**Kick-off: myoelectric prosthetic hand, right, medium**

We make upper-limb prostheses and sell them through prosthetic workshops. Their fitters want a hand, driven by the wearer's own muscle signals, that takes several grips. Many wearers put a hand aside because it is heavy, slow or breaks at the first knock.

**Scope:** hand, socket-side wrist parts, rechargeable supply and two muscle electrodes.

**Use**
- Tripod, key, power and hook grips, and pointing.
- 36 N tripod pinch. Lift a 1 kg object on one fingertip.
- Hook, static: 45 kg on four fingers, 25 kg on one.
- Fingers close at 90°/s, the thumb at 29°/s.
- A grip must hold with the power off.
- A push on the back of an open finger must not break it.

**Size and mass**
- Wrist face to middle fingertip: 215 mm at most; to the middle knuckle: 115 mm at most.
- Across the knuckles: 95 mm at most.
- Hand 585 g; complete set 775 g.

**Interfaces**
- The standard 50 mm quick-disconnect wrist: plug 34 mm across and 20 mm long, four M3 screws on a 17 mm square. The wearer turns the hand by at least 200°.
- The workshop laminates the forearm socket onto our wrist part.
- 7.4 V supply.

**Environment:** −5 to 45 °C, sweat and dust, 1 m drops. It need not be waterproof.

**Service:** a workshop replaces a finger with hand tools.

**Business:** 500 a year of this size and side. This is a premium product: function comes before cost, but tooling must suit that volume.

**Making:** we have a general precision shop and moulding presses. Regular suppliers cover castings, forgings, sheet and wire work, gears, additive parts, extrusions, composites, electronics, heat treatment and plating.

---

## What the grips ask of each joint

The hook sets the strength. With 25 kg on one finger bent to 70°, the load hangs on the middle joint, 39 mm from the knuckle: 245 N × 36.6 mm = 9.0 N·m. The pinch sets the motors: 36 N on the thumb, 18 N each on index and middle finger. Holding without power calls for a drive that can't run backwards.

## Five drives in a palm of 115 mm

| Choice | Taken | Rejected | Why |
|---|---|---|---|
| Finger drive | screw pulling on a crank | worm wheel at the knuckle | a 12 mm wheel would see 9.0 N·m / 6 mm = 1.5 kN on its teeth; the crank's 16.3 mm arm brings 550 N |
| Motor place | beside the screw, through two gears | in line with it | 66 mm from knuckle to screw wall, 47 mm of motor and 4 mm of wrist plate make 117 mm; the little knuckle lies 13.5 mm further back still |
| Thumb swing | by hand, two positions | sixth motor | another 27 g in a hand short of mass |
| Middle joint | rigid cross link | own motor | no motor or wire in the fingers |

Four 13 mm motors lie side by side toward the back of the hand, each 12 mm below its screw. The fifth lies inside the thumb.

## Pulling a finger shut, and letting it give

The screw is M4 × 0.7. Its lead angle is about 3.6°, too shallow for a greased bronze thread to run back, so there is no brake. The nut travels 23.6 mm for 90° at the knuckle. A 6 × 12 × 4.5 thrust ball bearing, rated at 1590 N static, takes the pull, so the gearhead never sees the 550 N.

Two bronze links join nut and finger. Their knee stands 0.5 mm off the line of pull and rests on a toe: it is stiff when pulled and folds when pushed. The drive pin also runs along slots in the finger frame, so an open finger pushed from behind folds to about 63°.

The neck of the front link is the fuse. It is 2.7 × 2.8 mm and 0.2 mm off the line: 550 / 7.56 + 550 × 0.2 / 3.53 = 104 MPa. Cast brass CC754S can yield from about 80 MPa and might stretch here, so both links are cast in aluminium bronze CC331G, which yields from about 180 MPa. The neck must still be tested. The fuse gives only at 550 × 180 / 104 = 950 N, or later in a stronger casting, which screw and finger frame have to stand. The screw's M2.5 stud has 3.39 mm² and then sees 280 MPa. Stainless 303 can yield from about 190 MPa, so the finger screws are made of aged 17-4PH. The link can be replaced on its own.

A crossed link from the fixed base to the fingertip turns the middle joint about 1.15 times as far as the knuckle. A torsion spring straightens the finger.

## Torque against need

| Digit | Needed | Available |
|---|---|---|
| Index, pinch | 18 N × 107 mm = 1.9 N·m | 135 N × 14.9 mm = 2.0 N·m |
| Middle, 1 kg on the straight finger | 9.8 N × 149 mm = 1.5 N·m | 135 N × 12.5 mm = 1.7 N·m |
| Thumb, pinch | 36 N × 86 mm = 3.1 N·m, plus the share of its coupled tip | 264 N × 12.5 mm = 3.3 N·m |

The finger levers are long because the tip turns further than the knuckle. The nut forces rest on estimated friction, at 1.8 A for a finger and 1.6 A for the thumb. These currents last 0.3 s; then the screw holds.

For speed, a finger needs 23.6 / 0.7 = 34 screw turns a second, times 5 in the gearhead. At 6.2 mV·s/rad the motor then generates 6.6 V of the 7.4 V. The thumb's nut travels 9.6 mm in 1.45 s. Through 20:1 its motor would generate 7.4 V and leave nothing for load. The gearhead is therefore 16:1, which brings this down to 5.9 V but takes 1.25 × 20 / 16 = 1.6 A for the same pinch.

## A thumb set by the other hand

The thumb swings 68° on a 4 mm shaft between two stops. Two sprung 5 mm balls hold it there with an estimated 1.15 N·m, against 0.74 N·m from the pinch. Its bending plane leans 21°, so the pad lands between index and middle finger. The nut's pin works in a slot of the bracket; I make that bracket of hardened steel so that the pin doesn't dent it, and accept the mass.

## Pieces, materials and processes at 500 hands

| Family | Material | Process and what it asks |
|---|---|---|
| Chassis, knuckle block, finger bases, thumb mount, frame and link | 7075-T6 | milled; inside corners suit the cutter, fanned bores are drilled in jigs |
| Finger frames | 17-4PH | investment cast with 1.4 mm walls, ears milled to fit over the bearings, aged |
| Nut and clevis links | aluminium bronze CC331G | investment cast, eyes reamed |
| Thumb bracket | 42CrMo4 | investment cast, slot milled before hardening, bores ground |
| Thumb tip | A356 | investment cast |
| Cross links | spring steel 301 | laser cut, reamed |
| Nuts; their liners, screw and link bushes | 7075-T6; phosphor bronze | turned; the bronze carries the thread |
| Finger screws | 17-4PH | turned, aged |
| Thumb screw, axles | stainless 303 | turned |
| Gears | brass on stainless 303 | hobbed |
| Fingertip halves | PA6-GF30 | injection moulded, split lengthways |
| Covers and thumb shells | PC-ABS | injection moulded with draft |
| Gaiter, bellows, strap, pads | EPDM | compression moulded |
| Palm shell | PA12 | laser sintered; its gear hoods and ribs need no tool |
| Wrist plate, coupling lock ring | 6061-T6 | turned |
| Socket ring | phenolic laminate | turned; laminating resin bonds to it |
| Return springs; detent springs | spring steel 301; spring steel | wound |
| Control board | FR4 | six layers, parts placed by machine on one side |

Bought: gearmotors, bearings, wrist unit, slip-ring contacts, electrodes, cells with their protection, pins and screws.

## Wires past a turning wrist and a swinging thumb

Four coaxial contacts carry supply and signals through the wrist, so nothing twists over its 230°. One board under the back cover has a seven-pin socket for each finger motor. The thumb's plug has nine pins and fits no finger's socket. Its leads pass both axes in a slack loop inside the bellows.

## Build it from the palm, mend it at the knuckle

Motors and screws go into the chassis, then the knuckle block closes over the motor ends. Each finger slides into a T-slot from the palm side and is locked by one M3 set screw behind a ball. Pins join its links to the nut. Thumb, wrist, board, back cover and rubber follow. The gaiter rolls back by hand to reach the cover screws and the palm shell, which covers the gears.

## Check against the brief

| Target | Verdict |
|---|---|
| Tripod pinch 36 N | to be tested: about 4% in hand at the index, almost none at the thumb; if friction is higher, the currents must rise |
| 1 kg on a fingertip | to be tested: 1.5 of 1.7 N·m on the straight finger, on estimated friction |
| 25 kg on one finger | to be tested: 104 MPa in the fuse, 139 MPa if bent to 90°; it yields from about 180 MPa |
| 45 kg on four fingers | to be tested: 110 N each if shared evenly; 1.1 MPa in the socket thread |
| Fingers 90°/s | to be tested: 0.8 V left at 7.4 V, less the drop in winding and driver, which I have to work out |
| Thumb 29°/s | to be tested: 1.5 V left at 7.4 V |
| Grips; hold without power | met: thumb opposed for tripod, power and hook, lateral for key and pointing; screws about 35% efficient, and below 50% none runs back |
| Push on the back of a finger | to be tested: the knee lets the open finger fold to about 63° |
| Length 215 mm; to the knuckle 115 mm | met: 192 mm; 103 mm |
| Width 95 mm | met: 83 mm |
| Hand 585 g; set 775 g | missed: about 670 g and, with the wires, 870 g estimated |
| Wrist interface, 200° | met: plug 34 × 20 mm, M3 on a 17 mm square, 230° |
| Lamination onto the socket ring | met: the groove in the phenolic sees 440 N / 176 mm² = 2.5 MPa and bears over 100 MPa; flutes take the torque |
| 7.4 V supply | met: two 3.7 V cells in series |
| −5 to 45 °C, sweat and dust, 1 m drop | to be tested |
| Finger swap | to be tested: one set screw, and a pressed pin that must come out beside the next finger; a way to press it out there is still to be found |
| Premium cost; tooling for 500 a year | not costed; 11 injection moulds, 5 rubber moulds and 6 casting tools must be priced per hand |

The mass is the main trade-off: the steel bracket, five 27 g motors, the bearings and the palm shell weigh more than the budget allows. I have to work out how much can be milled out of chassis, knuckle block and bracket. If that doesn't save 85 g in the hand and 95 g in the set, will the buyer take them heavier? The thumb has no fuse, so an overload reaches its screw and washers: it needs a link that yields, or these must be sized for a knock. The return spring has little fatigue margin over the full 90°; I must ask the buyer for the number of closings and size it for that. Only the knuckle bearings are sealed; the rubber just keeps dirt out. Against sweat, the steel thrust bearings need rust protection and the board a coating.

## Still 85 g too much

The model that follows still has the full mass. That waits for my sum of what milling can save and, if that falls short, for the buyer's answer.

design.py (build123d, millimetres) builds the pieces and their assembly, and ends with product, the parts list, where each made piece names the folder of its shop programs. Its other words: bodies: what moves as one, the first standing still; joins: how the copies of a body hold; joints: a tree, each at 0 in the pose drawn; stops: copies that meet at the end of a range; loops: pins that close a linkage; couples: gears, screws, belts and cables; followers: pushed along until they touch; springs: their two ends; order: each copy with the way it comes from, and how far; show: about six seconds of the product at work; beside: lies by the product; slings: cloth or cord fast to two bodies; yearly: how many are made in a year; spec: the ratings, loads, sizes and flows of such a product; drives: what moves each axis; tools: tool points with their payload; harnesses: wires and cables with their ends, holds and runs, cut to length. Part 1 of 4:

FILE: design.py
"""Multi-grip myoelectric hand, right, medium, with its quick-disconnect wrist and bench set."""

import functools
import math
from bisect import bisect
from collections import namedtuple
from itertools import accumulate

from build123d import *


# ---- Hand frame: X from the wrist plate to the fingers, Y toward the little finger, Z out of the palm
WRIST_D, WRIST_FLANGE, WRIST_PLATE_T = 50, 2.5, 4  # 50 mm quick-disconnect wrist
LIES_AT = 4
WRIST_BOLT = 8.5  # half the side of the square of four M3 screws
WRIST_BOLTS = [(y * WRIST_BOLT, z * WRIST_BOLT) for z in (-1, 1) for y in (-1, 1)]
PLUG_D, PLUG_L, PLUG_PILOT, CONTACT_D = 34, 20, 1, 14
RING_D, RING_L, RING_GAP, RING_FLUTES = 49, 19, 0.5, 12
RING_BORE, RING_MOUTH, RING_LIP = 42, 39, 2  # the coupling goes in through the wrist opening, down to a lip on the forearm side
LOCK_RING_D, LOCK_RING_PITCH, LOCK_RING_L, RUN_OUT = 44, 1, 3.5, 2
SPANNER_SLOT = (3, 1)  # width and depth, in both lock rings
TIE_OFF_Z, TIE_OFF_W, TIE_OFF_D = 7, 1.5, 45.6  # the laminate is tied off in this groove: 176 mm2 of flank, 2.5 MPa under the hook load
COAX_D, COAX_END = 31, -44
COAX_THREAD, COAX_PITCH, COAX_NECK, COUPLING_FLOOR = 30, 0.75, PLUG_L + 0.2, (PLUG_L + 2.4, PLUG_L + 3.6)  # the coaxial plug stands through the floor, and is locked from the hand side
# The keyed sockets in the back of the coaxial plug: Y, Z, turn, plug, and its length, width and depth
COAX_SOCKETS = {"open": (8, -5, 90, "JST ZH 3", 6, 3.4, 3), "close": (-4, 6, 90, "JST ZH 3", 6, 3.4, 3), "switch": (6, 4.5, 0, "JST XH 3", 9.8, 5.7, 5), "battery": (0, -3, 0, "JST XH 2", 7.3, 5.7, 5)}

# ---- Fingers. Finger frame: origin on the knuckle axis, x along the actuator, z toward the palm side
SHORT, LONG = 33.5, 39  # knuckle to middle joint
Finger = namedtuple("Finger", "name at fan roll proximal tip bent")
FINGERS = [
    Finger("index", (100.5, -26.5, -4), 0, -8, SHORT, 50, 4.5),
    Finger("middle", (103, -5.5, -7.5), 2, 0, LONG, 50, 6.5),
    Finger("ring", (98, 15.5, -5.5), 7, 7, LONG, 44, 6),
    Finger("little", (89.5, 34, 0), 11, 11, SHORT, 38, 3.5),
]
INDEX, MIDDLE, RING, LITTLE = FINGERS
KNUCKLE_TRAVEL = 90
BASE_PIN, TIP_PIN, TIP_OPEN = (5.4, -5.4), (4.5, 4.9), 3  # crossed four-bar: over the whole travel the middle joint turns 1.15 times as far as the knuckle
DRIVE_PIN, SLOT_MID, SLOT_END, SLOT_W = (13.2, 10), (16.7, 8.1), (18.4, 6), 2.2
CLEVIS_L, CLEVIS_KNEE = 17, (8.5, 0.5)  # the knee stands off the line of pull, so a push always folds it toward the palm
NUT_EYE_R, DRIVE_EYE_R, KNEE_EYE = 2.4, 2.1, (CLEVIS_KNEE[0], 0.25, 2.5)
KNEE_TOE, KNEE_ROOT, NECK = (12.5, 1.3), 11.5, (-1.2, 1.6)  # the toe of the nut link lies on a ledge in the clevis; lower and upper edge of the clevis's neck
KNEE_TRAVEL, KNEE_FOLDS_AT = 112, 37  # with the run of the drive pin along its slots, the open finger folds to 63 degrees
PIN_D, AXLE_D, AXLE_TAP, AXLE_GROUND = 2, 4, 6, 3.99  # axles are ground to g5, and slide through the bearings
PLAY, TIGHT, PRESS = 0.04, 0.01, 0.02  # reamed holes for bought parts: over size where they run, under size for bearings and for pins
BUSH_PRESS, BUSH_PLAY = 0.04, 0.08  # pressing a bush in takes up half its play
BLADE, FORK_GAP, CHEEKS, CHEEK_BEVEL = 2.7, 3, 6, 1.1
LINK_T, LINK_GAP, BUSH_D, BUSH_FLANGE = 1.5, 1.8, 3, 0.6
EAR_R, EAR_IN, WAIST_IN, FRAME_WALL, COVER_WALL = 4.3, 5.35, 3.8, 1.4, 1
EAR_OUT, EAR_STOCK, EAR_FACED_TO = EAR_IN + FRAME_WALL, 0.3, 5  # the knuckle ears are milled inside, to fit over the bearings
BRIDGE_FROM, BRIDGE_SHORT_OF, BRIDGE_FLOOR, BRIDGE_R = 14.5, 7, -4.9, 2.1
LUG_OUT, LUG_IN, TIP_PIN_L, ARBOR_D, HOLLOW_Z = 5.2, 3.1, 7, 5.9, -3.3
SLOT_BACK_X, SLOT_PALM_X, SHUT_OFF = 4.8, 8.4, 4  # the ends of a fingertip's slot lean, as the mould's core shuts on its cavity there
SPRING_WIRE, SPRING_R, SPRING_COILS, SPRING_PITCH, SPRING_LEG, SPRING_SPLAY, SPRING_WOUND = 0.65, 3.65, 8, 0.66, 10, -3.5, 105
BASE_HALF, HUMP_HALF, BOSS_R, HUMP_EDGE, SLIT_X = 3.9, 3.6, 5.3, 2, -0.5
BEARING_D, BEARING_W, BEARING_FLANGE, INNER_RING_D, INNER_RING_PROUD = 9, 4, (10.3, 1), 5.2, 0.4  # F684 with an extended inner ring
# A washer between each ear and its bearing's flange is picked for 0.04 of end play. The frame tilts onto these at 0.005 rad, before the axle has taken up its play at 0.006, so side loads bypass the balls
SIDE_WASHER_D, SIDE_WASHER_T = 10, EAR_IN - BASE_HALF - BEARING_FLANGE[1] - PLAY / 2
AXLE_KEY, AXLE_KEY_DEEP, AXLE_HEAD = 2, 2, 1.1  # a hexagon key holds the axle while its screw is turned
TOWER_X, TOWER_BORE, SHELF_X, SHELF_Z = -12.5, 9, -5.5, 7.5
TOWER_BORE_UP, KNEE_ROOM_D, KNEE_ROOM_X = 0.25, 8.4, -21  # the knee follows its nut into tower and chassis
HUMP_LINE = [(SHELF_X, -10.4), (8.7, -8.6)]
RIDGE_D, RIDGE_TOPS = 9, (-10.4, -10.4, -11.5, -11.7)  # each hump runs on across the band and dies out in the back cover
T_HEAD, T_NECK, T_LIP, T_DEEP, T_END = 8, 5, 2, 4.7, -3.5  # the slide of the finger base
T_SEAT = T_END - math.sqrt((T_HEAD / 2) ** 2 - BASE_HALF**2)  # its head rests in the round end of the slot
LOCK_X, LOCK_TOP, LOCK_L, BALL_D = -6.5, SHELF_Z, 8, 3
LOCK_BALL = (SHELF_X - T_DEEP + BALL_D / 2, 0, -1.55)

# ---- Finger actuators
NUT_Z, NUT_BORE, NUT_NOSE, NUT_TAIL, NUT_FORK = 13.5, 7.5, 2.5, 31.5, 2.7
NUT_RELIEF_D, NUT_WEB, NUT_FLAT, NUT_PISTON = 4.5, 0.6, 3.05, 8.3  # a web shuts the nose against grit; two flats run from there to the round tail
LINER_D, LINER_PITCH, LINER_L, LINER_FLANGE, LINER_NECK = 6, 0.5, 6, 0.8, 1.8  # the bronze thread in each nut's tail
NUT_OPEN_X = DRIVE_PIN[0] - math.sqrt(CLEVIS_L**2 - (DRIVE_PIN[1] - NUT_Z) ** 2)
STOP_X, STOP_Y, STOP_L = NUT_OPEN_X - NUT_TAIL + NUT_PISTON + PIN_D / 2, NUT_FLAT + PIN_D / 2 + 0.05, 8  # a pin beside one flat keeps the nut from turning, and stops it with the finger straight
GEAR_M, GEAR_Z, GEAR_W, GEAR_NOSE, BACKLASH = 0.5, 24, 2, 0.5, 0.05
GEAR_HUB, GEAR_SPIGOT, GEAR_FIT, BONDED_FIT = 9.5, 1.2, 0.015, 0.02
MOTOR_Z = NUT_Z - GEAR_M * GEAR_Z
MOTOR_D, MOTOR_L, ENCODER_L, MOTOR_NECK, MOTOR_NOSE, NOSE_D, NOSE_PITCH = 13, 31, 2, 1.5, 3.2, 8, 0.75  # a catalogue 1331 motor
CAP_D, CAP_FLATS, LEADS_FROM_END = 8, 7, 0.7  # the Hall counter's cap, by which the motor is screwed in
GEARHEAD_L, THUMB_GEARHEAD_L = 14, 11.2  # from the mounting face: one stage with output bearings, and two stages without
MOTOR_X, BULKHEAD_X, SCREW_TIP_X = -62.5, -66, -30.5
MOTOR_END, MOTOR_ROOM = MOTOR_X + GEARHEAD_L + MOTOR_L + ENCODER_L, 1.3  # the bays run on into the knuckle block
SCREW_D, LEAD, JOURNAL_D, FLAT_AT = 4, 0.7, 3, 1.25
THRUST_BORE, THRUST_D, THRUST_W, THRUST_RACE = 6, 12, 4.5, 1.3  # thrust ball bearing F6-12M
SLEEVE_D, SLEEVE_L, SLEEVE_FLANGE = 5, 2, 0.8  # the bronze sleeve ahead of it, whose flange centres the standing washer
THRUST_X = BULKHEAD_X + THRUST_W
SCREW_X, THRUST_ROOM, LEAD_WAY = THRUST_X + SLEEVE_L, THRUST_D / 2 + 0.3, 6
CUTTER_R = 2.1  # inside corners of milled pockets

# ---- Palm
SKEW = 8  # the knuckle block slants back toward the little finger
BLOCK_BACK, BAND_BACK, BLOCK_FRONT = 77.5, 82.5, 97.5  # along the block's own x
SEAM_Z, GAITER_WALL, BACK_WALL = -2, 1.5, 1.6
# x, y0, y1, depth of the back, heights on the thumb side, in the middle and on the little side, fullness of palm, back, and of their little sides (back, palm)
PALM_ROWS = [
    (WRIST_PLATE_T, -25, 25, 18, 22, 22.5, 22, 3, 2.4, 2.4, 3),
    (10, -29.2, 26.4, 20.5, 22.5, 23.3, 24, 3.2, 2.7, 2.7, 3.8),
    (18, -35.5, 30.4, 21.3, 23, 23.8, 26.5, 3.4, 3, 3, 4.6),
    (30, -38, 33.2, 21, 23.5, 24, 27.2, 3.5, 3, 3, 4.4),
    (45, -38.5, 36.5, 20, 23.5, 23.8, 27.3, 3.5, 3, 2.9, 3.8),
    (60, -38.5, 39.5, 18.95, 23.5, 22, 27.5, 3.5, 3, 2.5, 3.5),
    (70, -38.5, 41.5, 18.2, 23.5, 20.3, 28, 3.5, 2.9, 2.2, 3.5),
    (BAND_BACK / math.cos(math.radians(SKEW)), -38, 44, 15.2, 23.5, 18.8, 27.5, 3.5, 2.8, 1.85, 3.5),
]
GAITER_EDGE = [(-60, 80), (-38, 80), (-23, BAND_BACK + 0.3), (-4, BAND_BACK + 0.3), (10, BLOCK_BACK - 0.1), (45, BLOCK_BACK - 0.1)]  # block y, x
GROOVE_W, GROOVE_DEEP, GROOVE_FIRST, GROOVE_PITCH = 1.8, 0.7, 71, 6.2
BLOCK_SCREW_L, BLOCK_SCREWS = 12, [(83, -27.5, 1.5), (85, -9, 2.5), (81, 8.8, 5.5)]  # seat x, y, z in the block's frame
COLLAR_AT, COLLAR_A, COLLAR_B, COLLAR_Z, COLLAR_TURN = (27.5, -12), 23, 17.6, 23.25, -32
COLLAR_BLEND = [(0, 0.1), (0.9, 0.9), (2.4, 1.7), (5, 2.6)]  # it runs out into the palm: so far sideways, so far down
BELLOWS_WALL, LAP = 1, 3  # rubber of 40 Shore A, bonded to the gaiter over a lap all round
APRON_HEM, APRON_Y, APRON_WALL = [(9, 3), (47, 9.8)], -18, 1.1
STRAP_FROM, STRAP_TO, STRAP_DEEP, STRAP_T, STRAP_LAP = 7, 15, 0.3, 1.2, 5
GUARD_ROOM, GUARD_WALL, GUARD_TAB, GUARD_SCREWS = 7, 0.9, 1.5, [(44, -14.8), (45, 13)]
PALM_WALL, PALM_GAP, PALM_RIB, PALM_RIM, PALM_SHELL_TO = 1.2, 0.1, 1.4, 1.5, 71  # the shell under the gaiter
BUTTON_AT, BUTTON_A, BUTTON_B, BUTTON_DEEP, BUTTON_DOME = (60, 2.2), 13, 8.5, 0.6, 9
DECK_Z, FLOOR_Z, BAR_HALF, BAR_OVER, BAR_EDGE, BAY_HALF, LEDGE_Z = -1, -11.5, 5.2, 4.8, 4, 6.8, -0.5  # chassis
RIB_Y = (-19.1, -15.3)  # between the index and middle gears
BOARD_Z, BOARD_T = -13.2, 1
BOARD_SCREWS = [(9.5, -16), (43.5, -16.9)]
VALLEY_Z, INSERT_D, INSERT_L = 6, 3, 3
COVER_SCREWS = [((9.5, 16), DECK_Z, BOARD_Z - BOARD_T), ((68, 2.4), VALLEY_Z, FLOOR_Z)]  # under the gaiter: place, seat of the head, top of the cover's boss
BOARD_HOLES = [*BOARD_SCREWS, COVER_SCREWS[0][0]]
BOARD_REAR, BOARD_FRONT, BOARD_SIDES = 22, 56, (-28, 25)
BOARD_OUTLINE = [(6.5, -19), (6.5, -13), (BOARD_REAR, -13), (BOARD_REAR, 13), (6.5, 13), (6.5, 19), (24, BOARD_SIDES[1]), (BOARD_FRONT, BOARD_SIDES[1]), (BOARD_FRONT, 6), (63.5, 6), (63.5, -0.5),
                 (BOARD_FRONT, -0.5), (BOARD_FRONT, BOARD_SIDES[0]), (BOARD_REAR, BOARD_SIDES[0])]
FINGER_SOCKETS, THUMB_SOCKET, WRIST_SOCKET = (-19.5, -8, 7.2, 18.1), -9.1, 6  # their Y on the board's edges
WRIST_NETS = ["OPEN", "CLOSE", "GND", "GND", "VBAT", "VBAT"]
MOUNT_SCREWS, MOUNT_SEAT_Z = [(24.6, -9.2), (12.8, -20)], -5
MOUNT_DOWELS, DOWEL_D, DOWEL_L = [(8.3, -8.5), (8.3, 8.5)], 3, 8  # they pass the wrist's pull to the chassis
# The inner edges of the gaiter's hems, which lie under the ledges of the chassis and the rim of the palm shell
HEMS = [[(8, -23), (17, -29.3), (24, -32.5), (33, -34.3), (79, -34.3)], [(8, 21.5), (19.5, 26)], [(35, 29.8), (70, 37.3)]]
ACCESS_D, STUDS = 4.4, [(*GUARD_SCREWS[1], 18.6), (*COVER_SCREWS[1][0], 15), (60, -16, 16.6)]  # its studs stand in holes of the shell against shear: X, Y and their lower ends
PEGS, PEG_D, PEG_L = [(-6.5, 16.5), (6.5, 16.5)], 3, 1.8  # it plugs into the wrist plate at these (Y, Z)

# ---- Thumb. Swing frame: the hand's, moved to the swing axis. Blade frame: x and z in the plane that the thumb bends in. Thumb frame: x along the thumb, z toward the fingers
SWING_AT, SWING_TRAVEL = (-15, 12.5), 68
BLADE_LEAN, BLADE_AT, BLADE_YAW = 21, (20.5, 8), 8  # that plane slants, so that the closing pad lands between index and middle finger
BARREL_R, BARREL_FROM, BARREL_TO, MOUNT_END = 7.2, 13.1, 24.5, 28
MOUNT_LUG, MOUNT_TOP, WIRE_WAY, TIE_AT = 4, 12, 4.5, (9, -2)
FOOT_Z = SWING_AT[1] - BARREL_R - 0.1
HEEL = tuple(Vector(-6.8, 0.9 - BARREL_R).rotate(Axis.Z, -BLADE_LEAN - SWING_TRAVEL))[:2]  # the centre of the R1 corner that stops the swing
BARREL_TOP, BARREL_BOTTOM = HEEL[1] + 1, -8
ADJUSTER_AT, ADJUSTER_L = (15.3, 6.8), 6
# Only one pole of the magnet is seated in the steel. The other stands free over the end of the reed switch, which lies in 3.7 mT with the thumb opposed and 0.6 mT with it lateral
MAGNET_AT, MAGNET_D, MAGNET_L, MAGNET_SEAT = (9.2, -2.2), 3, 6, 2
# Two balls, with 54 N on each, hold 1.15 N m before friction, against 0.74 N m from the rated pinch. Their dimples lie past the stops, so they press the bracket onto these wherever the adjuster is set
DETENT_XS, DETENT_D, DIMPLE_APEX, DIMPLE_PAST, DETENT_WIRE, DETENT_SEAT_Z, DETENT_PRELOAD = (15.9, 21.7), 5, 3.5, 7.5, 1, -10.5, 2.4
THUMB_AT, THUMB_RISE, THUMB_TRAVEL = 27, 41, 42
THUMB_PIVOT, THUMB_JOINT, THUMB_TIP_BENT = (-6.5, 14), (71.5, 0), 22
THUMB_LINK_ROOT, THUMB_LINK_END, THUMB_LINK_HALF = (-0.1, 13.5), (74, 9.6), 4
THUMB_NUT_PIN, THUMB_NUT_TAIL, THUMB_NUT_FORK = (-2.1, 1.5), 17.8, 6.3
THUMB_PIN_D, THUMB_PIN_L, THUMB_SLOT_W, THUMB_SLOT = 2.5, 7, 2.6, (-1, 0.5)  # the pin is seated 1.75 in each solid cheek; its slot is milled, and runs so far each way from it
PIN_PLUG = 4  # a set screw shuts the hole that the pin is pressed in through
# The screw's flange runs between a bronze washer on the frame's web and a PTFE-lined one on the motor's nose. The thumb has no link that yields: 150 N on its pad is 1030 N, 64 MPa of the 250 that the lining bears
THUMB_WEB, WASHER_D, WASHER_T, LINED_WASHER_T, FLANGE_D, FLANGE_T, END_FLOAT = (15.8, 17), 7, 0.5, 1, 5.5, 1, 0.1
THUMB_SCREW_TIP_X, HUB_SOCKET = 1.5, 5.2
THUMB_THRUST_X = THUMB_WEB[1] + WASHER_T + END_FLOAT + FLANGE_T
THUMB_MOTOR_X = THUMB_THRUST_X + LINED_WASHER_T + MOTOR_NOSE
THUMB_MOTOR_END = THUMB_MOTOR_X + THUMB_GEARHEAD_L + MOTOR_L + ENCODER_L
THUMB_HALF, THUMB_IN, THUMB_SHELL_WALL, GUIDE_HALF, BLADE_SLOT_TO, LINK_SLOT_TO = 8.05, 6.65, 1.2, 5.2, 5, 12.5
SHELL_SCREW_X, SHELL_PEG_X, CUFF_BEAD = 16.5, 56, (25, 26.5, 0.7)  # the bellows' cuff is stretched over the bead, which keeps it from sliding down
THUMB_FLUTES = [32 + 4.5 * k for k in range(5)]
THUMB_ROWS = [(12.5, -8.4, 11.5, 10.3), (28, -9.5, 12.4, 10.3), (42, -9.8, 12.3, 10.4), (54, -8.4, 11.8, 10), (66, -8, 10.4, 9.7), (77, -6.6, 8, 9.6)]  # x, z0, z1, half width
THUMB_TIP_ROWS = [(3, -4.4, 10.5, 8), (10, -3.8, 13.4, 8.5), (15, -3.2, 12, 8.1), (21, -2.4, 9.6, 7.2), (28.5, -1.4, 6.2, 5.8)]
# share of the way, centre, tilt toward the fingers, lean, turn, half length, half width, fullness
BELLOWS_ROWS = [
    (0, *COLLAR_AT, COLLAR_Z, 0, 0, COLLAR_TURN, COLLAR_A, COLLAR_B, 2),
    (0.25, 26.5, -13.8, 33, 7, 6, -22, 21.3, 16.8, 2.3),
    (0.5, 28.8, -17.4, 42.6, 20, 11, -6, 18.3, 13.4, 2.6),
    (0.75, 37.2, -19.4, 50.8, 39, 11, 7, 14, 11.7, 2.7),
    (1, 45.4, -20.5, 59, 54, 11, 13, 12.7, 10.8, 2.8),
]
# crests and creases in turn: share of the way, and height over the rows on the side that folds up and on the side that is drawn out
BELLOWS_FOLDS = [(0, 0, 0), (0.065, 0.4, 1.2), (0.13, 0, -4), (0.2, 1, 2), (0.27, -0.2, -4.2), (0.34, 1, 2), (0.42, 0, -2.8), (0.5, 0.3, 1), (0.58, 0.2, -1.6), (0.66, 0.6, 1), (0.75, 0.1, -0.4),
                 (0.87, 0.7, 0.7), (1, 0, 0)]
BELLOWS_DRAWN_AT = 126

CELL_D, CELL_L, CELL_NECK = 19.5, 70, 4.5
BOX_SIZE, BATTERY_PLUG_SIZE, SOCKET_SIZE, ELECTRODE_SIZE = (42, 20, 8), (15, 7, 4), (13, 15, 13), (27, 18, 9.5)
CELLS = [Pos(88, 25, CELL_D / 2) * Rot(0, 0, 25), Pos(123, 11, CELL_D / 2) * Rot(0, 0, 55)]
CELL_END = Pos(CELL_L / 2 + CELL_NECK, 0, 0)
BOX = Pos(99.5, 116, 14.48) * Rot(0, 0, -8) * Rot(0, 24, 0) * Rot(25, 0, 0)
BATTERY_PLUG = BOX * Pos(-(BOX_SIZE[0] + BATTERY_PLUG_SIZE[0]) / 2, 4.5, 0)
SOCKET = Pos(157, 73, SOCKET_SIZE[2] / 2) * Rot(0, 0, 15)
ELECTRODES = [Pos(49, 87, 0) * Rot(0, 0, 92), Pos(96, 181, 0) * Rot(0, 0, 15)]

HAND = Pos(0, 0, WRIST_D / 2 * math.cos(math.radians(LIES_AT)) + WRIST_FLANGE * math.sin(math.radians(LIES_AT))) * Rot(0, 0, -90) * Rot(0, LIES_AT, 0)
BLOCK = Rot(0, 0, SKEW)
SWING, LEANT = Pos(0, *SWING_AT), Rot(BLADE_LEAN, 0, 0)
BLADE_IN_SWING = LEANT * Pos(*BLADE_AT) * Rot(0, 0, BLADE_YAW)
THUMB_IN_BLADE = Pos(0, 0, THUMB_AT) * Rot(0, -THUMB_RISE, 0) * Rot(180, 0, 0)
TIP_IN_THUMB = Pos(THUMB_JOINT[0], 0, THUMB_JOINT[1]) * Rot(0, -THUMB_TIP_BENT, 0)
COLLAR = Pos(*COLLAR_AT) * Rot(0, 0, COLLAR_TURN)
BUTTON = Pos(*BUTTON_AT, SEAM_Z - PALM_ROWS[5][3] + BUTTON_DEEP) * Rot(0, -LIES_AT, 0) * Rot(180, 0, 0)
HERE = Location()
TO_X, TO_BACK, TO_Y, TO_MINUS_Y, DOWN = Rot(0, 90, 0), Rot(0, -90, 0), Rot(-90, 0, 0), Rot(90, 0, 0), Rot(180, 0, 0)  # where a piece's z points
CUT, KEEP = Mode.SUBTRACT, Mode.INTERSECT


# ======== Sketches and features

def turned(point, angle):
    c, s = math.cos(math.radians(angle)), math.sin(math.radians(angle))
    return point[0] * c - point[1] * s, point[0] * s + point[1] * c


def spot(place, *point):
    return tuple((place * Pos(*point)).position)


def way(place, *direction):
    return tuple(Vector(spot(place, *direction)) - place.position)


def side(point, y=0):
    """The place of a point of a side view."""
    return Pos(point[0], y, point[1])


def belt(*circles):
    """The face inside a belt laid anticlockwise round circles (u, v, radius). A negative radius is a hollow, 0 a corner."""
    normals = [math.atan2(b[1] - a[1], b[0] - a[0]) - math.acos((a[2] - b[2]) / math.dist(a[:2], b[:2])) for a, b in zip(circles, circles[1:] + circles[:1])]
    on = lambda c, angle: Vector(c[0] + c[2] * math.cos(angle), c[1] + c[2] * math.sin(angle))
    edges = []
    for k, circle in enumerate(circles):
        start, end = normals[k - 1], normals[k]
        if circle[2]:
            sweep_angle = (end - start) % math.tau if circle[2] > 0 else -((start - end) % math.tau)
            edges.append(Edge.make_three_point_arc(on(circle, start), on(circle, start + sweep_angle / 2), on(circle, end)))
        edges.append(Edge.make_line(on(circle, end), on(circles[(k + 1) % len(circles)], end)))
    return Face(Wire(edges))


def outline(*corners, r=0):
    """A polygon through corners (u, v) or (u, v, radius); r rounds those that name no radius."""
    if sum(a[0] * b[1] - b[0] * a[1] for a, b in zip(corners, corners[1:] + corners[:1])) < 0:
        corners = corners[::-1]
    circles = []
    for k, corner in enumerate(corners):
        p = Vector(corner[:2])
        a, b = ((Vector(q[:2]) - p).normalized() for q in (corners[k - 1], corners[(k + 1) % len(corners)]))
        radius = corner[2] if len(corner) > 2 else r
        centre = p + (a + b) * (radius / abs(a.cross(b).Z)) if radius else p
        circles.append((centre.X, centre.Y, math.copysign(radius, b.cross(a).Z)))
    return belt(*circles)


def rect(u0, u1, v0, v1, r=0):
    return outline((u0, v0), (u1, v0), (u1, v1), (u0, v1), r=r)


def disc(centre, d):
    return Pos(*centre) * Face(Wire.make_circle(d / 2))


def oval(centre, a, b):
    return Pos(*centre) * Face(Wire([Edge.make_ellipse(a, b)]))


def hexagon(across):
    return outline(*(turned((across / math.sqrt(3), 0), 60 * k) for k in range(6)))


def prism(sketch, axis, low, high, at=HERE, taper=0):
    """A sketch in (y, z), (x, z) or (x, y), extruded along x, y or z of the frame at."""
    plane, along = {"x": (Plane.YZ, Vector(1, 0, 0)), "y": (Plane.XZ, Vector(0, 1, 0)), "z": (Plane.XY, Vector(0, 0, 1))}[axis]
    face = Pos(along * low) * plane.location * sketch
    return at * extrude(face, abs(high - low), dir=along * math.copysign(1, high - low), taper=taper, mode=Mode.PRIVATE).solid()


def pad(sketch, axis, low, high, at=HERE, taper=0):
    add(prism(sketch, axis, low, high, at, taper))


def pocket(sketch, axis, low, high, at=HERE, taper=0):
    add(prism(sketch, axis, low, high, at, taper), mode=CUT)


def round_body(*profile, at=HERE):
    """A profile of (radius, z) revolved about z of the frame at."""
    return at * Solid.revolve(Plane.XZ.location * outline(*profile), 360, Axis.Z)


def rod(d, low, high, at=HERE):
    return at * Pos(0, 0, low) * Solid.make_cylinder(d / 2, high - low)


def edge_round(corner, toward, r):
    """What a radius r takes off a square corner whose metal lies toward (+-1, +-1)."""
    (u, v), (a, b) = corner, toward
    return rect(u - a, u + a * r, v - b, v + b * r) - disc((u + a * r, v + b * r), 2 * r)


def hole(place, d, depth, **more):
    """A drilled hole along z of place. more: tap and tap_depth, ream, countersink, and angle 180 for a flat floor."""
    return dict(at=spot(place, 0, 0, 0), along=way(place, 0, 0, 1), d=d, depth=depth, **more)


def pin_hole(point, half, d=PIN_D):
    """A reamed hole right across a side view."""
    return hole(side(point, half) * TO_MINUS_Y, round(d - 0.2, 1), 2 * half + 1, ream=d)


def drill(holes):
    for h in holes:
        at, r, depth = Plane(h["at"], z_dir=h["along"]).location, h.get("ream", h["d"]) / 2, h["depth"]
        tip = 0 if h.get("angle") == 180 else 0.3 * h["d"]
        add(round_body((0, -0.01), (r, -0.01), (r, depth), (0, depth + tip), at=at), mode=CUT)
        if "tap" in h:
            add(rod(h["tap"], -0.01, h["tap_depth"], at), mode=CUT)
        if "countersink" in h:
            add(round_body((0, -0.01), (h["countersink"] / 2, -0.01), (0, h["countersink"] / 2), at=at), mode=CUT)


def countersunk_hole(at, depth):
    """The moulded hole for an ISO 10642 M2 screw whose head is flush at z = 0 of at."""
    return round_body((0, 2), (2.4, 2), (2.3, 0.05), (1.22, -1.03), (1.1, -depth), (0, -depth), at=at)


# ======== Lofted skins

def blend(rows, x):
    """The row at x, on curves that pass through the rows and never overshoot them."""
    k = min(max(bisect([r[0] for r in rows], x) - 1, 0), len(rows) - 2)
    rates = [[(v - u) / (b[0] - a[0]) for u, v in zip(a, b)] for a, b in zip(rows, rows[1:])]
    slopes = [rates[0], *([2 * p * q / (p + q) if p * q > 0 else 0 for p, q in zip(a, b)] for a, b in zip(rates, rates[1:])), rates[-1]]
    h = rows[k + 1][0] - rows[k][0]
    t = (x - rows[k][0]) / h
    return [(1 + 2 * t) * (1 - t) ** 2 * a + t * (1 - t) ** 2 * h * p + t * t * (3 - 2 * t) * b + t * t * (t - 1) * h * q for a, b, p, q in zip(rows[k], rows[k + 1], slopes[k], slopes[k + 1])]


def arch(u0, u1, height, fullness, put, inset=0, steps=10):
    """Half a section, from u1 over to u0, with draft at both feet. height(s) and fullness(s) take s from -1 to 1; put(u, h) places a point."""
    middle, half, fine = (u0 + u1) / 2, (u1 - u0) / 2, []
    for k in range(401):
        c, s = math.cos(k * math.pi / 400), abs(math.sin(k * math.pi / 400))
        reach = (abs(c) ** fullness(c) + s ** fullness(c)) ** (-1 / fullness(c))
        h = height(c * reach) * s * reach
        fine.append((middle + (half - 0.03 * h) * c * reach, h))
    run = [0, *accumulate(math.dist(a, b) for a, b in zip(fine, fine[1:]))]
    points = [put(u1 - inset, 0)]
    for k in range(1, steps):
        i = bisect(run, run[-1] * k / steps) - 1
        (a, b), (c, d), step = fine[i], fine[i + 1], run[i + 1] - run[i]
        t = (run[-1] * k / steps - run[i]) / step
        points.append(put(a + (c - a) * t - inset * (d - b) / step, b + (d - b) * t + inset * (c - a) / step))
    feet = [(put(-0.04, up) - put(0, 0)).normalized() * (run[-1] / steps) for up in (1, -1)]
    return Edge.make_spline([*points, put(u0 + inset, 0)], feet, parameters=list(range(steps + 1)), scale=False)


def closed(edge):
    return Wire([edge, Edge.make_line(edge @ 1, edge @ 0)])


def limb(rows, sides=(1, -1), fullness=2.5, inset=0, dome=0, past=0):
    """A smooth body along x through rows (x, z0, z1, half width), on one side of y = 0 or on both, with a domed end."""
    first, last = rows[0][0] - past, rows[-1][0] + past
    count = round((last - dome - first) / (1.5 if dome else 4))
    stations = [(first + (last - dome - first) * k / count, 1) for k in range(count + 1)]
    stations += [(last - dome + dome * math.sin(math.radians(a)), math.cos(math.radians(a))) for a in range(14, 85, 14) if dome]
    wires = []
    for x, size in stations:
        _, z0, z1, half = blend(rows, min(max(x, rows[0][0]), rows[-1][0]))
        middle, deep = (z0 + z1) / 2, (z1 - z0) / 2 * size
        arches = [arch(middle - deep, middle + deep, lambda s: half * size, lambda s: fullness, lambda u, h: Vector(x, y * h, u), inset) for y in sides]
        wires.append(Wire(arches) if len(arches) > 1 else closed(arches[0]))
    return Solid.make_loft(wires)


def palm_arch(x, up, inset=0, nose=True):
    """The section of the palm (up = 1) or of the back (-1). The palm is hollow across, and rounds off toward the nut towers."""
    _, y0, y1, back, radial, centre, ulnar, n_palm, n_back, n_ulnar, n_heel = blend(PALM_ROWS, min(x, PALM_ROWS[-1][0]))
    t = min((x - WRIST_PLATE_T) / 45, 1)
    slant = math.tan(math.radians(SKEW)) * t * t * (3 - 2 * t)
    put = lambda y, h: Vector(x - y * slant, y, SEAM_Z + up * h)

    def height(s):
        w, p = math.sin(s * math.pi / 2), put((y0 + y1) / 2 + s * (y1 - y0) / 2, 0)
        along, across = turned((p.X, p.Y), -SKEW)
        near = min(max(1 - (blend(GAITER_EDGE, across)[1] - along) / 7, 0), 1.6)
        return centre + (ulnar - radial) / 2 * w + ((ulnar + radial) / 2 - centre) * w * w - nose * 2.6 * near**2

    if up > 0:
        return arch(y0, y1, height, lambda s: n_heel if s > 0 else n_palm, put, inset, 20)
    return arch(y0, y1, lambda s: back, lambda s: n_ulnar if s > 0 else n_back, put, inset, 20)


@functools.cache
def palm_skin(up, inset=0, start=WRIST_PLATE_T, past=0):
    end, count = PALM_ROWS[-1][0] + past, 30 if up > 0 else 20
    return Solid.make_loft([closed(palm_arch(start + (end - start) * k / count, up, inset)) for k in range(count + 1)])


def band_section(inset=0):
    """The palm's outline where it meets the knuckle block, as a sketch in the block's (y, z)."""
    face = Face(Wire([palm_arch(PALM_ROWS[-1][0], up, inset, nose=False) for up in (1, -1)]))
    return (BLOCK * Pos(BAND_BACK, 0, 0) * Plane.YZ.location).inverse() * face


def ridges():
    """Their sections in the block's (y, z)."""
    return [disc(spot(BLOCK.inverse() * knuckle(f), SHELF_X, 0, top + RIDGE_D / 2)[1:], RIDGE_D) for f, top in zip(FINGERS, RIDGE_TOPS)]


def above_towers(shoulder=0):
    """The air over the four nut towers, in the block's (y, z). shoulder: the radius with which the band falls away at both edges."""
    (_, a, _), (_, b, _), (_, c, _) = BLOCK_SCREWS
    r, w = CUTTER_R, CUTTER_R + 0.1
    thumb_side = [(-60, -4), (-53, -4), (-48.4, 6.2, shoulder)] if shoulder else [(-60, 6.2)]
    little_side = [(31, 10.2, shoulder), (36, 0), (45, 0)] if shoulder else [(45, 10.2)]
    return outline(*thumb_side, (-43.4, 6.2, r), (-42.6, 15, 5), (a - w, 14.6, 3), (a - w, 6.3, r), (a + w, 6.3, r), (a + w, 11.3, 1.5), (b - w, 11.3, 1.5), (b - w, 6.3, r), (b + w, 6.3, r),
                   (b + w, 12.8, 1.5), (c - w, 13.9, 1.5), (c - w, 10.2, r), (c + w, 10.2, r), (c + w, 18.4, 2.5), (23.4, 18.7, 5), (24.6, 10.2, r), *little_side, (45, 35), (-60, 35))


def bellows_point(flank, angle, more=0):
    """A point in the middle of the bellows' wall, so many flanks from the collar and at an angle from the fingers' side. The folds are deepest where the swing draws them out."""
    k = min(int(flank), len(BELLOWS_FOLDS) - 2)
    (t0, near0, far0), (t1, near1, far1), u = *BELLOWS_FOLDS[k:k + 2], flank - k
    along, drawn = math.sin(math.pi / 2 * u) ** 2, math.cos(math.radians(angle - BELLOWS_DRAWN_AT) / 2) ** 4
    _, x, y, z, tilt, lean, turn, a, b, n = blend(BELLOWS_ROWS, t0 + (t1 - t0) * u)
    fold = (near0 + (near1 - near0) * along) * (1 - drawn) + (far0 + (far1 - far0) * along) * drawn + more
    c, s = turned((1, 0), angle)
    reach = (abs(c) ** n + abs(s) ** n) ** (-1 / n)
    return Vector(spot(Pos(x, y, z) * Rot(lean, tilt, turn), (a + fold) * c * reach, (b + fold) * s * reach, 0))


def bellows_meridian(angle, out):
    flanks = len(BELLOWS_FOLDS) - 1
    points = [bellows_point(0, angle, out)]
    for k in range(1, 2 * flanks):
        before, p, after = (bellows_point((k + step) / 2, angle) for step in (-1, 0, 1))
        along = (p - before).normalized() + (after - p).normalized()
        points.append(p + (bellows_point(k / 2, angle + 0.1) - p).cross(along).normalized() * out)
    return Wire([Edge.make_spline([*points, bellows_point(flanks, angle, out)], parameters=list(range(2 * flanks + 1)))])


@functools.cache
def bellows_skin(out):
    """The two faces that lie out from the middle of the wall, and their ends at collar and cuff."""
    meridians = [bellows_meridian(angle, out) for angle in range(-80, 281, 10)]
    faces = [Shell.make_loft(half).face() for half in (meridians[:19], meridians[18:])]
    return faces, [Wire([face.edges().sort_by(Axis.Z)[k] for face in faces]) for k in (0, -1)]


# ======== Finger linkage

def fanned(f):
    return Pos(f.at[0], f.at[1], 0) * Rot(0, 0, f.fan)


def knuckle(f):
    return Pos(*f.at) * Rot(0, 0, f.fan) * Rot(f.roll, 0, 0)


def seen_from_above(f, x, y, z):
    """The hand's (X, Y) of a point that lies y beside the finger's line at height z."""
    return spot(fanned(f), x, y + turned((0, z), f.roll)[0], 0)[:2]


def level(f, z):
    return spot(knuckle(f), 0, 0, z)[2]


def cross_link_length(proximal):
    u, v = turned(TIP_PIN, TIP_OPEN)
    return round(math.dist((proximal + u, v), BASE_PIN), 1)


Linkage = namedtuple("Linkage", "base proximal tip link clevis nut")


def linkage(f):
    bearing = lambda a, b: math.degrees(math.atan2(b[1] - a[1], b[0] - a[0]))
    base = HAND * knuckle(f)
    link_at = lambda point, angle: base * side(point) * Rot(0, -angle, 0)
    joint, crank = turned((f.proximal, 0), f.bent), math.hypot(*TIP_PIN)
    span = math.dist(joint, BASE_PIN)
    tip = bearing(BASE_PIN, joint) + math.degrees(math.acos((cross_link_length(f.proximal) ** 2 - span**2 - crank**2) / (2 * span * crank))) - bearing((0, 0), TIP_PIN)
    eye = [a + b for a, b in zip(joint, turned(TIP_PIN, tip))]
    pin = turned(DRIVE_PIN, f.bent)
    nut = (pin[0] - math.sqrt(CLEVIS_L**2 - (pin[1] - NUT_Z) ** 2), NUT_Z)
    return Linkage(base, link_at((0, 0), f.bent), link_at(joint, tip), link_at(BASE_PIN, bearing(BASE_PIN, eye)), link_at(nut, bearing(nut, pin)), link_at(nut, 0))


# ======== Palm

def stop_pin(f):
    return knuckle(f) * Pos(STOP_X, STOP_Y if f in (INDEX, RING) else -STOP_Y, NUT_Z)


def bar_side(f, s):
    """The flank of a nut guide."""
    return s * {(INDEX, 1): 6.4, (MIDDLE, -1): 5.9, (RING, 1): 5.7, (LITTLE, -1): 6.8}.get((f, s), BAR_HALF)


def guard_seats():
    return [Pos(*at, level(f, NUT_Z) + BAR_OVER) for at, f in zip(GUARD_SCREWS, (MIDDLE, RING))]


def chassis_holes():
    holes = [hole(stop_pin(f) * Pos(0, 0, 6) * DOWN, PIN_D - 0.2, 13, ream=PIN_D - PRESS) for f in FINGERS]
    holes += [hole(knuckle(f) * Pos(TOWER_X, 0, NUT_Z) * TO_BACK, KNEE_ROOM_D, TOWER_X - KNEE_ROOM_X) for f in (INDEX, LITTLE)]
    holes += [hole(at * DOWN, 1.6, 5.5, tap=2, tap_depth=4.3) for at in guard_seats()]
    for f in FINGERS:
        front, wall = (knuckle(f) * Pos(x, 0, NUT_Z) * TO_BACK for x in (TOWER_X, SCREW_X + 1))
        holes += [hole(front, 7.3, TOWER_X - SCREW_X - 0.6, ream=NUT_BORE), hole(wall, SLEEVE_D - 0.2, 5, ream=SLEEVE_D)]
        holes += [hole(knuckle(f) * Pos(MOTOR_X, 0, MOTOR_Z) * TO_BACK, NOSE_D - NOSE_PITCH, 6.5, tap=NOSE_D, pitch=NOSE_PITCH, tap_depth=5.2)]
    holes += [hole(BLOCK * Pos(BLOCK_BACK, y, z) * TO_BACK, 2.05, BLOCK_BACK + BLOCK_SCREW_L - x + 2.5, tap=2.5, tap_depth=BLOCK_BACK + BLOCK_SCREW_L - x + 1) for x, y, z in BLOCK_SCREWS]
    holes += [hole(Pos(WRIST_PLATE_T, y, z) * TO_X, 2.5, 10, tap=3, tap_depth=7) for y, z in WRIST_BOLTS[:2]]
    holes += [hole(Pos(x, y, BOARD_Z), 1.6, 6, tap=2, tap_depth=4.8) for x, y in BOARD_SCREWS]
    holes += [hole(Pos(*at, seat) * DOWN, 2.3, seat - BOARD_Z + 0.5) for at, seat, _ in COVER_SCREWS]
    holes += [hole(Pos(*at, DECK_Z) * DOWN, DOWEL_D - 0.2, DOWEL_L / 2 + 0.5, ream=DOWEL_D - PRESS) for at in MOUNT_DOWELS]
    holes += [hole(Pos(x, SWING_AT[0], DECK_Z) * DOWN, DETENT_D + 0.2, DECK_Z - DETENT_SEAT_Z, angle=180) for x in DETENT_XS]
    holes += [hole(Pos(x, y, MOUNT_SEAT_Z), 2.9, 5) for x, y in MOUNT_SCREWS]
    return holes


SHOULDERS = [(INDEX, -1, VALLEY_Z), (LITTLE, 1, 10)]  # finger, its outer side, height
RELIEF_Z, PINION_ROOM_Z = -8.5, -5.6


def thrust_step(f):
    """The step in a bulkhead whose flat wall carries the thrust bearing."""
    left, right = {INDEX: (-14, 14), MIDDLE: (-8.2, 8.2), RING: (-14, 8.2), LITTLE: (-14, 14)}[f]
    return outline(*(seen_from_above(f, x, y, NUT_Z) for x, y in ((THRUST_X, left), (THRUST_X, right), (THRUST_X - 8, right), (THRUST_X - 8, left))), r=CUTTER_R)


def make_chassis(drilled=True):
    """Four nut guides over four motor bays, a window for the gears, and a tail that takes the wrist and the thumb"""
    r, top = CUTTER_R, 25
    nut_line = lambda f, x, y: seen_from_above(f, x, y, NUT_Z)
    motor_line = lambda f, x, y: seen_from_above(f, x, y, MOTOR_Z)
    flank = lambda f, x, s: nut_line(f, x, bar_side(f, s))
    ahead, behind = TOWER_X + 6, BULKHEAD_X - 8
    steps = [(INDEX, 7), (MIDDLE, -7.5), (MIDDLE, 7.5), (RING, -7.7), (RING, 7.5), (LITTLE, -7.9)]
    bulkheads = [motor_line(f, BULKHEAD_X, y) for f, y in steps]
    with BuildPart() as chassis:
        pad(outline((WRIST_PLATE_T, -14), (9, -23.5, 5), (MOUNT_END, -23.5, 1), (MOUNT_END, RIB_Y[0], r), (motor_line(INDEX, BULKHEAD_X, 0)[0], RIB_Y[0], r), (motor_line(INDEX, BULKHEAD_X, 0)[0], -34.5), (40, -36.3, 5),
                    turned((BLOCK_BACK, -47.55), SKEW), turned((BLOCK_BACK, 29.6), SKEW), (24, 29, 10), (9, 22, 5), (WRIST_PLATE_T, 14)),
            "z", FLOOR_Z, level(LITTLE, NUT_Z) + BAR_OVER)
        # the tops of the nut guides follow the arch of the palm
        pocket(outline((110, -50), (10, -50), flank(LITTLE, behind, -1), flank(LITTLE, ahead, -1)), "z", level(INDEX, NUT_Z) + BAR_OVER, top)
        for f, higher in ((RING, LITTLE), (MIDDLE, RING)):
            pocket(outline(flank(INDEX, ahead, 1), flank(INDEX, behind, 1), flank(higher, behind, -1), flank(higher, ahead, -1)), "z", level(f, NUT_Z) + BAR_OVER, top)
        for a, b, end, floor in ((INDEX, MIDDLE, -56, VALLEY_Z), (MIDDLE, RING, -50, VALLEY_Z), (RING, LITTLE, -23, 10)):
            far = -BAR_HALF if b is LITTLE else bar_side(b, -1)
            pocket(outline(flank(a, ahead, 1), flank(a, end + b.at[0] - a.at[0] + 2 * (b is LITTLE), 1), nut_line(b, end, far), nut_line(b, ahead, far), r=r), "z", floor, top)
        for f, out, floor in SHOULDERS:
            pocket(outline(*(nut_line(f, x, out * y) for x, y in ((ahead, BAR_HALF), (behind, BAR_HALF), (behind, 25), (ahead, 25)))), "z", floor, top)
            pocket(edge_round((turned((0, NUT_Z), f.roll)[0] + out * BAR_HALF, level(f, NUT_Z) + BAR_OVER), (-out, -1), BAR_EDGE), "x", behind, ahead, fanned(f))
        # the deck of the tail, the gear window and the wire way
        pocket(outline((-5, -45), motor_line(INDEX, BULKHEAD_X, -19), *bulkheads, motor_line(LITTLE, BULKHEAD_X, 22), (-5, 45), r=r), "z", DECK_Z, top)
        pocket(outline((12.5, -5), (MOUNT_END, -5), (MOUNT_END, RIB_Y[1]), motor_line(MIDDLE, BULKHEAD_X, -7.5), *bulkheads[2:5], (12.5, 12.5), r=r), "z", FLOOR_Z, top)
        pocket(outline((12.5, 6), (24, 6), bulkheads[5], motor_line(LITTLE, BULKHEAD_X, 22), (12.5, 45), r=r), "z", PINION_ROOM_Z, top)
        pocket(rect(-5, 18, -4, 4, r), "z", -WIRE_WAY, top)
        for f in FINGERS:
            pocket(thrust_step(f), "z", level(f, NUT_Z) - THRUST_ROOM, top)
        # motor bays, and relief for the curve of the back cover
        for f in FINGERS:
            pocket(outline(*(motor_line(f, x, y * BAY_HALF) for x, y in ((ahead, -1), (ahead, 1), (MOTOR_X, 1), (MOTOR_X, -1))), r=r), "z", FLOOR_Z, level(f, MOTOR_Z) + BAY_HALF)
        pocket(rect(0, 95, -45, -24), "z", FLOOR_Z, RELIEF_Z)
        pocket(outline((20, 25), (30, 20, 5), (90, 14), (90, 50), (0, 50), (0, 35)), "z", FLOOR_Z, RELIEF_Z)
        pocket(outline(*(motor_line(LITTLE, x, y) for x, y in ((ahead, 5), (ahead, 25), (MOTOR_X + 4, 25), (MOTOR_X + 4, 5))), r=r), "z", FLOOR_Z, LEDGE_Z)
        pocket(rect(30, 95, -45, -34.1), "z", FLOOR_Z, LEDGE_Z)
        for centre in MOUNT_SCREWS:
            pocket(disc(centre, 5.2), "z", FLOOR_Z, MOUNT_SEAT_Z)
        for centre in BOARD_HOLES:
            pad(disc(centre, 4.6), "z", BOARD_Z, FLOOR_Z)
        pad(disc((BUTTON_AT[0], 1.8), 3.4), "z", BOARD_Z, FLOOR_Z)  # backs the board under the button
        drill(chassis_holes() * drilled)
    return chassis.part


def gear_hood(f, more):
    """The room round a finger's two gears and the nut behind them, larger by more. One side leans with the gears and the other is plumb, so the hood drops over them."""
    r, low, back = GUARD_ROOM + more, MOTOR_Z - 10, BULKHEAD_X - GEAR_NOSE - GEAR_W - 0.3 - more / 2
    plumb = (low - NUT_Z) * math.tan(math.radians(f.roll))
    section = belt((0, NUT_Z, r), *((y, low, r) for y in sorted({0, plumb})))
    return prism(section, "x", back, THRUST_X - more / 4, knuckle(f)) + prism(section, "x", back, back - 2.5 - more / 2, knuckle(f), taper=45)


def hems(low, high):
    return [prism(outline(*edge, (edge[-1][0], math.copysign(50, edge[0][1])), (edge[0][0], math.copysign(50, edge[0][1]))), "z", low, high) for edge in HEMS]


def palm_vault():
    """The skin that the gaiter lies on. It stands on a rib over each nut guide, on the chassis's shoulders, and on an arch at the wrist."""
    rear = WRIST_PLATE_T + GAITER_WALL + PALM_GAP
    ribs = [prism(belt(*((*seen_from_above(f, x, 0, NUT_Z), PALM_RIB / 2) for x in (start, 0))), "z", level(f, NUT_Z) + BAR_OVER, 30) for f, start in zip(FINGERS, (-49, -52, -58, -58))]
    with BuildPart() as vault:
        add(palm_skin(1, GAITER_WALL + PALM_GAP))
        add(prism(outline((rear, -50), turned((PALM_SHELL_TO, -60), SKEW), turned((PALM_SHELL_TO, 45), SKEW), (rear, 50)), "z", LEDGE_Z, 30), mode=KEEP)
        add(palm_skin(1, GAITER_WALL + PALM_GAP + PALM_WALL) - [*ribs, *hems(SEAM_Z - 1, LEDGE_Z + PALM_RIM), prism(rect(-40, 40, -5, 30), "x", 0, rear + PALM_WALL)], mode=CUT)
        for f, out, floor in SHOULDERS:
            pocket(rect(BULKHEAD_X - 0.5, 10, 0, out * 25), "z", -5, floor, fanned(f))
        add([collar(0.8, MOUNT_TOP, 30), thumb_window(-GAITER_WALL - 0.3)], mode=CUT)
        pocket(rect(-13.5, 13.5, -5, MOUNT_TOP + 0.5), "x", 0, rear + 2)
        pocket(disc(SWING_AT, AXLE_D + 0.8), "x", 0, rear + 2)
    return vault.part

def make_palm_shell():
    """It backs the rubber palm, and its four hoods keep the wires and the bellows off the gears"""
    inner, outer = guard_seats()
    with BuildPart() as shell:
        for f, hem, over in ((INDEX, DECK_Z, -THRUST_ROOM), (MIDDLE, VALLEY_Z, BAR_OVER), (RING, VALLEY_Z + 1, BAR_OVER), (LITTLE, SEAM_Z + 3, -THRUST_ROOM)):
            bulkhead = prism(rect(BULKHEAD_X - 0.5, 0, -20, 20), "z", -30, level(f, NUT_Z) + over, fanned(f))
            add(gear_hood(f, GUARD_WALL) - bulkhead - prism(rect(0, 60, -50, 50), "z", -30, hem))
        pad(rect(-11, 3, -3, 3, 1.5), "z", 0, GUARD_TAB, inner)
        pad(rect(-18, 3, -4, 2.4, 1.5), "z", 0, GUARD_TAB, outer * Rot(0, 0, LITTLE.fan))
        pocket(rect(20, INDEX.at[0] + BULKHEAD_X - GEAR_NOSE - GEAR_W - 1.2, -40, -16), "z", -5, 25)  # the swung thumb's root lies here
        add(palm_vault())
        add([gear_hood(f, 0) for f in FINGERS], mode=CUT)
        drill([hole(at, 2.4, GUARD_TAB) for at in (inner, outer)])
        for x, y, z in (*STUDS, (*COVER_SCREWS[0][0], MOUNT_TOP)):
            pocket(disc((x, y), ACCESS_D), "z", z - 1, 30)  # three of them let the driver through
    return shell.part


def t_slot(width):
    return belt((0, T_END, width / 2), (0, SHELF_Z + 4, width / 2))


def knuckle_block_holes():
    return [hole(knuckle(f) * Pos(TOWER_X, 0, NUT_Z + TOWER_BORE_UP) * TO_BACK, TOWER_BORE, 15) for f in FINGERS] + [hole(BLOCK * Pos(*at) * TO_BACK, 2.7, 9) for at in BLOCK_SCREWS]


def finger_reach(f):
    """How far a finger's faces run to both sides."""
    return {INDEX: (-25, 9.6), MIDDLE: (-14, 14), RING: (-9.6, 14), LITTLE: (-9.6, 25)}[f]


def in_block(f, x, z):
    return spot(BLOCK.inverse() * knuckle(f), x, 0, z)


def well_floor(f):
    return round(in_block(f, MOTOR_END + MOTOR_ROOM, MOTOR_Z)[0], 1)


def make_knuckle_block(drilled=True):
    """The silver band: four nut towers, a shelf with a T-slot for each finger base, and a valley for each screw."""
    with BuildPart() as block:
        pad(band_section(), "x", BAND_BACK, BLOCK_FRONT, BLOCK)
        pad(band_section(BACK_WALL + 0.3), "x", BLOCK_BACK, BAND_BACK, BLOCK)
        for ridge in ridges():
            pad(ridge, "x", BAND_BACK, BLOCK_FRONT, BLOCK)
        pocket(above_towers(4.5), "x", BLOCK_BACK - 1, BLOCK_FRONT + 1, BLOCK)
        for f in FINGERS:
            pocket(rect(*finger_reach(f), -25, 35), "x", SHELF_X, 20, knuckle(f))
            pocket(rect(*finger_reach(f), SHELF_Z, 35, CUTTER_R), "x", TOWER_X, 20, knuckle(f))
            pocket(t_slot(T_NECK), "x", SHELF_X - T_DEEP, SHELF_X + 1, knuckle(f))
            pocket(t_slot(T_HEAD), "x", SHELF_X - T_DEEP, SHELF_X - T_LIP, knuckle(f))
        for f in FINGERS:  # a well for the end of each motor, and a way for its leads
            reach = BAY_HALF + (1 if f is INDEX else 0)  # the index's way opens into the rebate
            mouth, end, leads = (in_block(f, x, z)[1:] for x, z in ((MOTOR_END - 6, MOTOR_Z), (MOTOR_END, MOTOR_Z), (MOTOR_END - 3, MOTOR_Z - reach)))
            pocket(belt((*mouth, BAY_HALF + 0.1), (*end, BAY_HALF + 0.1)), "x", BLOCK_BACK, well_floor(f), BLOCK)
            pocket(belt((*end, LEAD_WAY / 2), (*leads, LEAD_WAY / 2)), "x", BLOCK_BACK, well_floor(f), BLOCK)
        for x, y, z in BLOCK_SCREWS:
            pocket(belt((y, z, 2.8), (y, z + 20, 2.8)), "x", x, BLOCK_FRONT + 1, BLOCK)
        drill(knuckle_block_holes() * drilled)
    return block.part


def wrist_opening():
    return rect(-17, 17, -14.5, 14, 3)


def insert_holes(more=0):
    return [rod(INSERT_D + more, top - INSERT_L - 0.6 - more, top, Pos(*at)) for at, _, top in COVER_SCREWS]


def behind(x, lean):
    """All that lies on the wrist's side of a plane that leans from x at the seam."""
    return Pos(x, 0, SEAM_Z) * Rot(0, -lean, 0) * prism(rect(-50, 50, -30, 10), "x", -10, 0)


def cover_notch():
    return prism(outline((-17.5, 0), (-17, FLOOR_Z - 0.5, 1), (17, FLOOR_Z - 0.5, 1), (17.5, 0)), "x", 0, WRIST_PLATE_T + 2)


def strap_seat():
    return prism(rect(STRAP_FROM, STRAP_TO, -50, 50), "z", -30, SEAM_Z) - palm_skin(-1, STRAP_DEEP)


def make_wrist_strap():
    # The gaiter's strap across the back is moulded apart and bonded onto both its edges
    with BuildPart() as strap:
        add(palm_skin(-1, STRAP_DEEP - STRAP_T))
        add(strap_seat(), mode=KEEP)
        add((prism(rect(STRAP_FROM, STRAP_TO, -50, 50), "z", SEAM_Z - 1, SEAM_Z + STRAP_LAP) & palm_skin(1, -STRAP_T)) - palm_skin(1))
    return strap.part


def make_back_cover():
    with BuildPart() as cover:
        add(palm_skin(-1))
        for ridge in ridges():
            pad(ridge, "x", BAND_BACK - 9, BAND_BACK, BLOCK)
        add([behind(WRIST_PLATE_T + 0.05, 0.7), palm_skin(-1, BACK_WALL, WRIST_PLATE_T + 1, 1) - behind(WRIST_PLATE_T + BACK_WALL, 0.7), cover_notch()], mode=CUT)
        add(strap_seat(), mode=CUT)
        for at, _, top in COVER_SCREWS:
            add(round_body((0, top - 10), (3.25, top - 10), (3, top), (0, top), at=Pos(*at)) & palm_skin(-1, BACK_WALL / 2))
        pocket(oval((0, 0), BUTTON_A + 0.2, BUTTON_B + 0.2), "z", 0, 2, BUTTON)
        add([*insert_holes(), rod(BUTTON_DOME, -3, 3, Pos(BUTTON.position))], mode=CUT)
    return cover.part


def gaiter_grooves():
    """Cutters for the grip grooves: four right across the palm, shorter ones on both sides of the thumb, and a row down each edge."""
    cutters, r = [], GROOVE_W / 2
    across = [(0, -45, 22), (1, -44, 21), (2, -43, 20), (3, -42, 19), (4, -41, -34.5), (4, -3.5, 18), (5, 1.5, 17)]
    for k, y0, y1 in across:
        x = GROOVE_FIRST - k * GROOVE_PITCH
        cutters.append(prism(belt((x, y0, r), (x, y1, r)), "z", 8, 30, BLOCK))
    places = [GROOVE_FIRST - k * GROOVE_PITCH for k in range(6)]
    cutters += [prism(belt((x + 1.3, -0.3, 1.2), (x + 4, 13, 1.2)), "z", 25, 45, BLOCK * Rot(-54, 0, 0)) for x in places]
    cutters += [prism(belt((x, 1, r), (x, 6, r)), "y", -60, -40, BLOCK) for x in places[:5]]
    return [cutter - palm_skin(1, GROOVE_DEEP) for cutter in cutters]


def collar(more, low, high):
    return prism(oval((0, 0), COLLAR_A + more, COLLAR_B + more), "z", low, high, COLLAR)


@functools.cache
def palm_rubber():
    """The ribbed rubber palm with the collar of the thumb bellows."""
    front_wall = BLOCK_BACK - GAITER_WALL
    with BuildPart() as rubber:
        add(palm_skin(1))
        add(gaiter_grooves(), mode=CUT)
        add(collar(1.5, 3, COLLAR_Z))
        add(Solid.make_loft([COLLAR * Pos(0, 0, COLLAR_Z - down) * oval((0, out), COLLAR_A + 1.3, COLLAR_B + 1.3).outer_wire() for out, down in COLLAR_BLEND]))
        add(palm_skin(1, GAITER_WALL, WRIST_PLATE_T + GAITER_WALL, front_wall - BAND_BACK), mode=CUT)
        add(collar(-0.3, 2, COLLAR_Z + 1), mode=CUT)
        pocket(wrist_opening(), "x", 0, WRIST_PLATE_T + GAITER_WALL + 0.1)
        pocket((band_section(GAITER_WALL + 0.3) - above_towers()).face(), "x", front_wall - 0.5, BAND_BACK + 1, BLOCK)
        pocket(rect(-35, -29.1, 5, level(INDEX, NUT_Z) + BAR_OVER + 0.2), "x", front_wall - 0.5, BLOCK_BACK + 1, BLOCK)  # the index guide is wider than its tower
        edge = outline(*((x, y, 10) for y, x in GAITER_EDGE[1:-1]), GAITER_EDGE[-1][::-1], (95, 45), (95, -60), GAITER_EDGE[0][::-1])
        add(prism(edge, "z", 0, 30, BLOCK) & prism(outline((-60, 5), (45, 10), (45, 30), (-60, 30)), "x", 70, 95, BLOCK), mode=CUT)
        for centre in PEGS:
            pad(disc(centre, PEG_D + 0.1), "x", WRIST_PLATE_T + 0.5, WRIST_PLATE_T - PEG_L, taper=3)
    return rubber.part


def thumb_window(less=0):
    """The edge of the palm that the thumb swings through."""
    (x0, z0), (x1, z1) = APRON_HEM
    return prism(outline((x0 + less, z0 + less), (x1 - less, z1 + less), (x1 - less, 40), (x0 + less, 40), r=6 - less), "y", -50, APRON_Y - less)


@functools.cache
def thumb_apron():
    """The outer layer of that edge: a thin skin that belongs to the bellows, and folds under the thumb."""
    return thumb_window() - palm_skin(1, APRON_WALL) - collar(0.4, 0, 41)


def make_gaiter():
    # The bellows with its apron is moulded apart and bonded in
    with BuildPart() as gaiter:
        add(palm_rubber())
        add((thumb_window(-GAITER_WALL) & palm_skin(1, GROOVE_DEEP + 0.1)) - palm_skin(1, 2 * APRON_WALL) - collar(-0.3, 0, 41))  # backs the lap
        for hold in (*hems(SEAM_Z - 1, LEDGE_Z - 0.05), *(rod(ACCESS_D - 0.05, z, 30, Pos(x, y)) for x, y, z in STUDS)):
            add(hold & palm_skin(1, GROOVE_DEEP + 0.3))
        for room in (thumb_window(LAP), thumb_apron(), collar(0.6, COLLAR_Z - LAP, COLLAR_Z + 1)):
            add(room, mode=CUT)
    return gaiter.part


def bellows_foot():
    """The apron, and the skirt that is bonded into the gaiter's collar."""
    return (palm_rubber() & thumb_apron()) + (collar(0.6, COLLAR_Z - LAP, COLLAR_Z) - collar(-0.6, 0, 41))


def make_thumb_bellows():
    (outside, outer_ends), (inside, inner_ends) = (bellows_skin(s * BELLOWS_WALL / 2) for s in (1, -1))
    with BuildPart() as bellows:
        add(bellows_foot())
        add(Solid(Shell([*outside, *inside, *(Face(a, [b]) for a, b in zip(outer_ends, inner_ends))])))
    return bellows.part
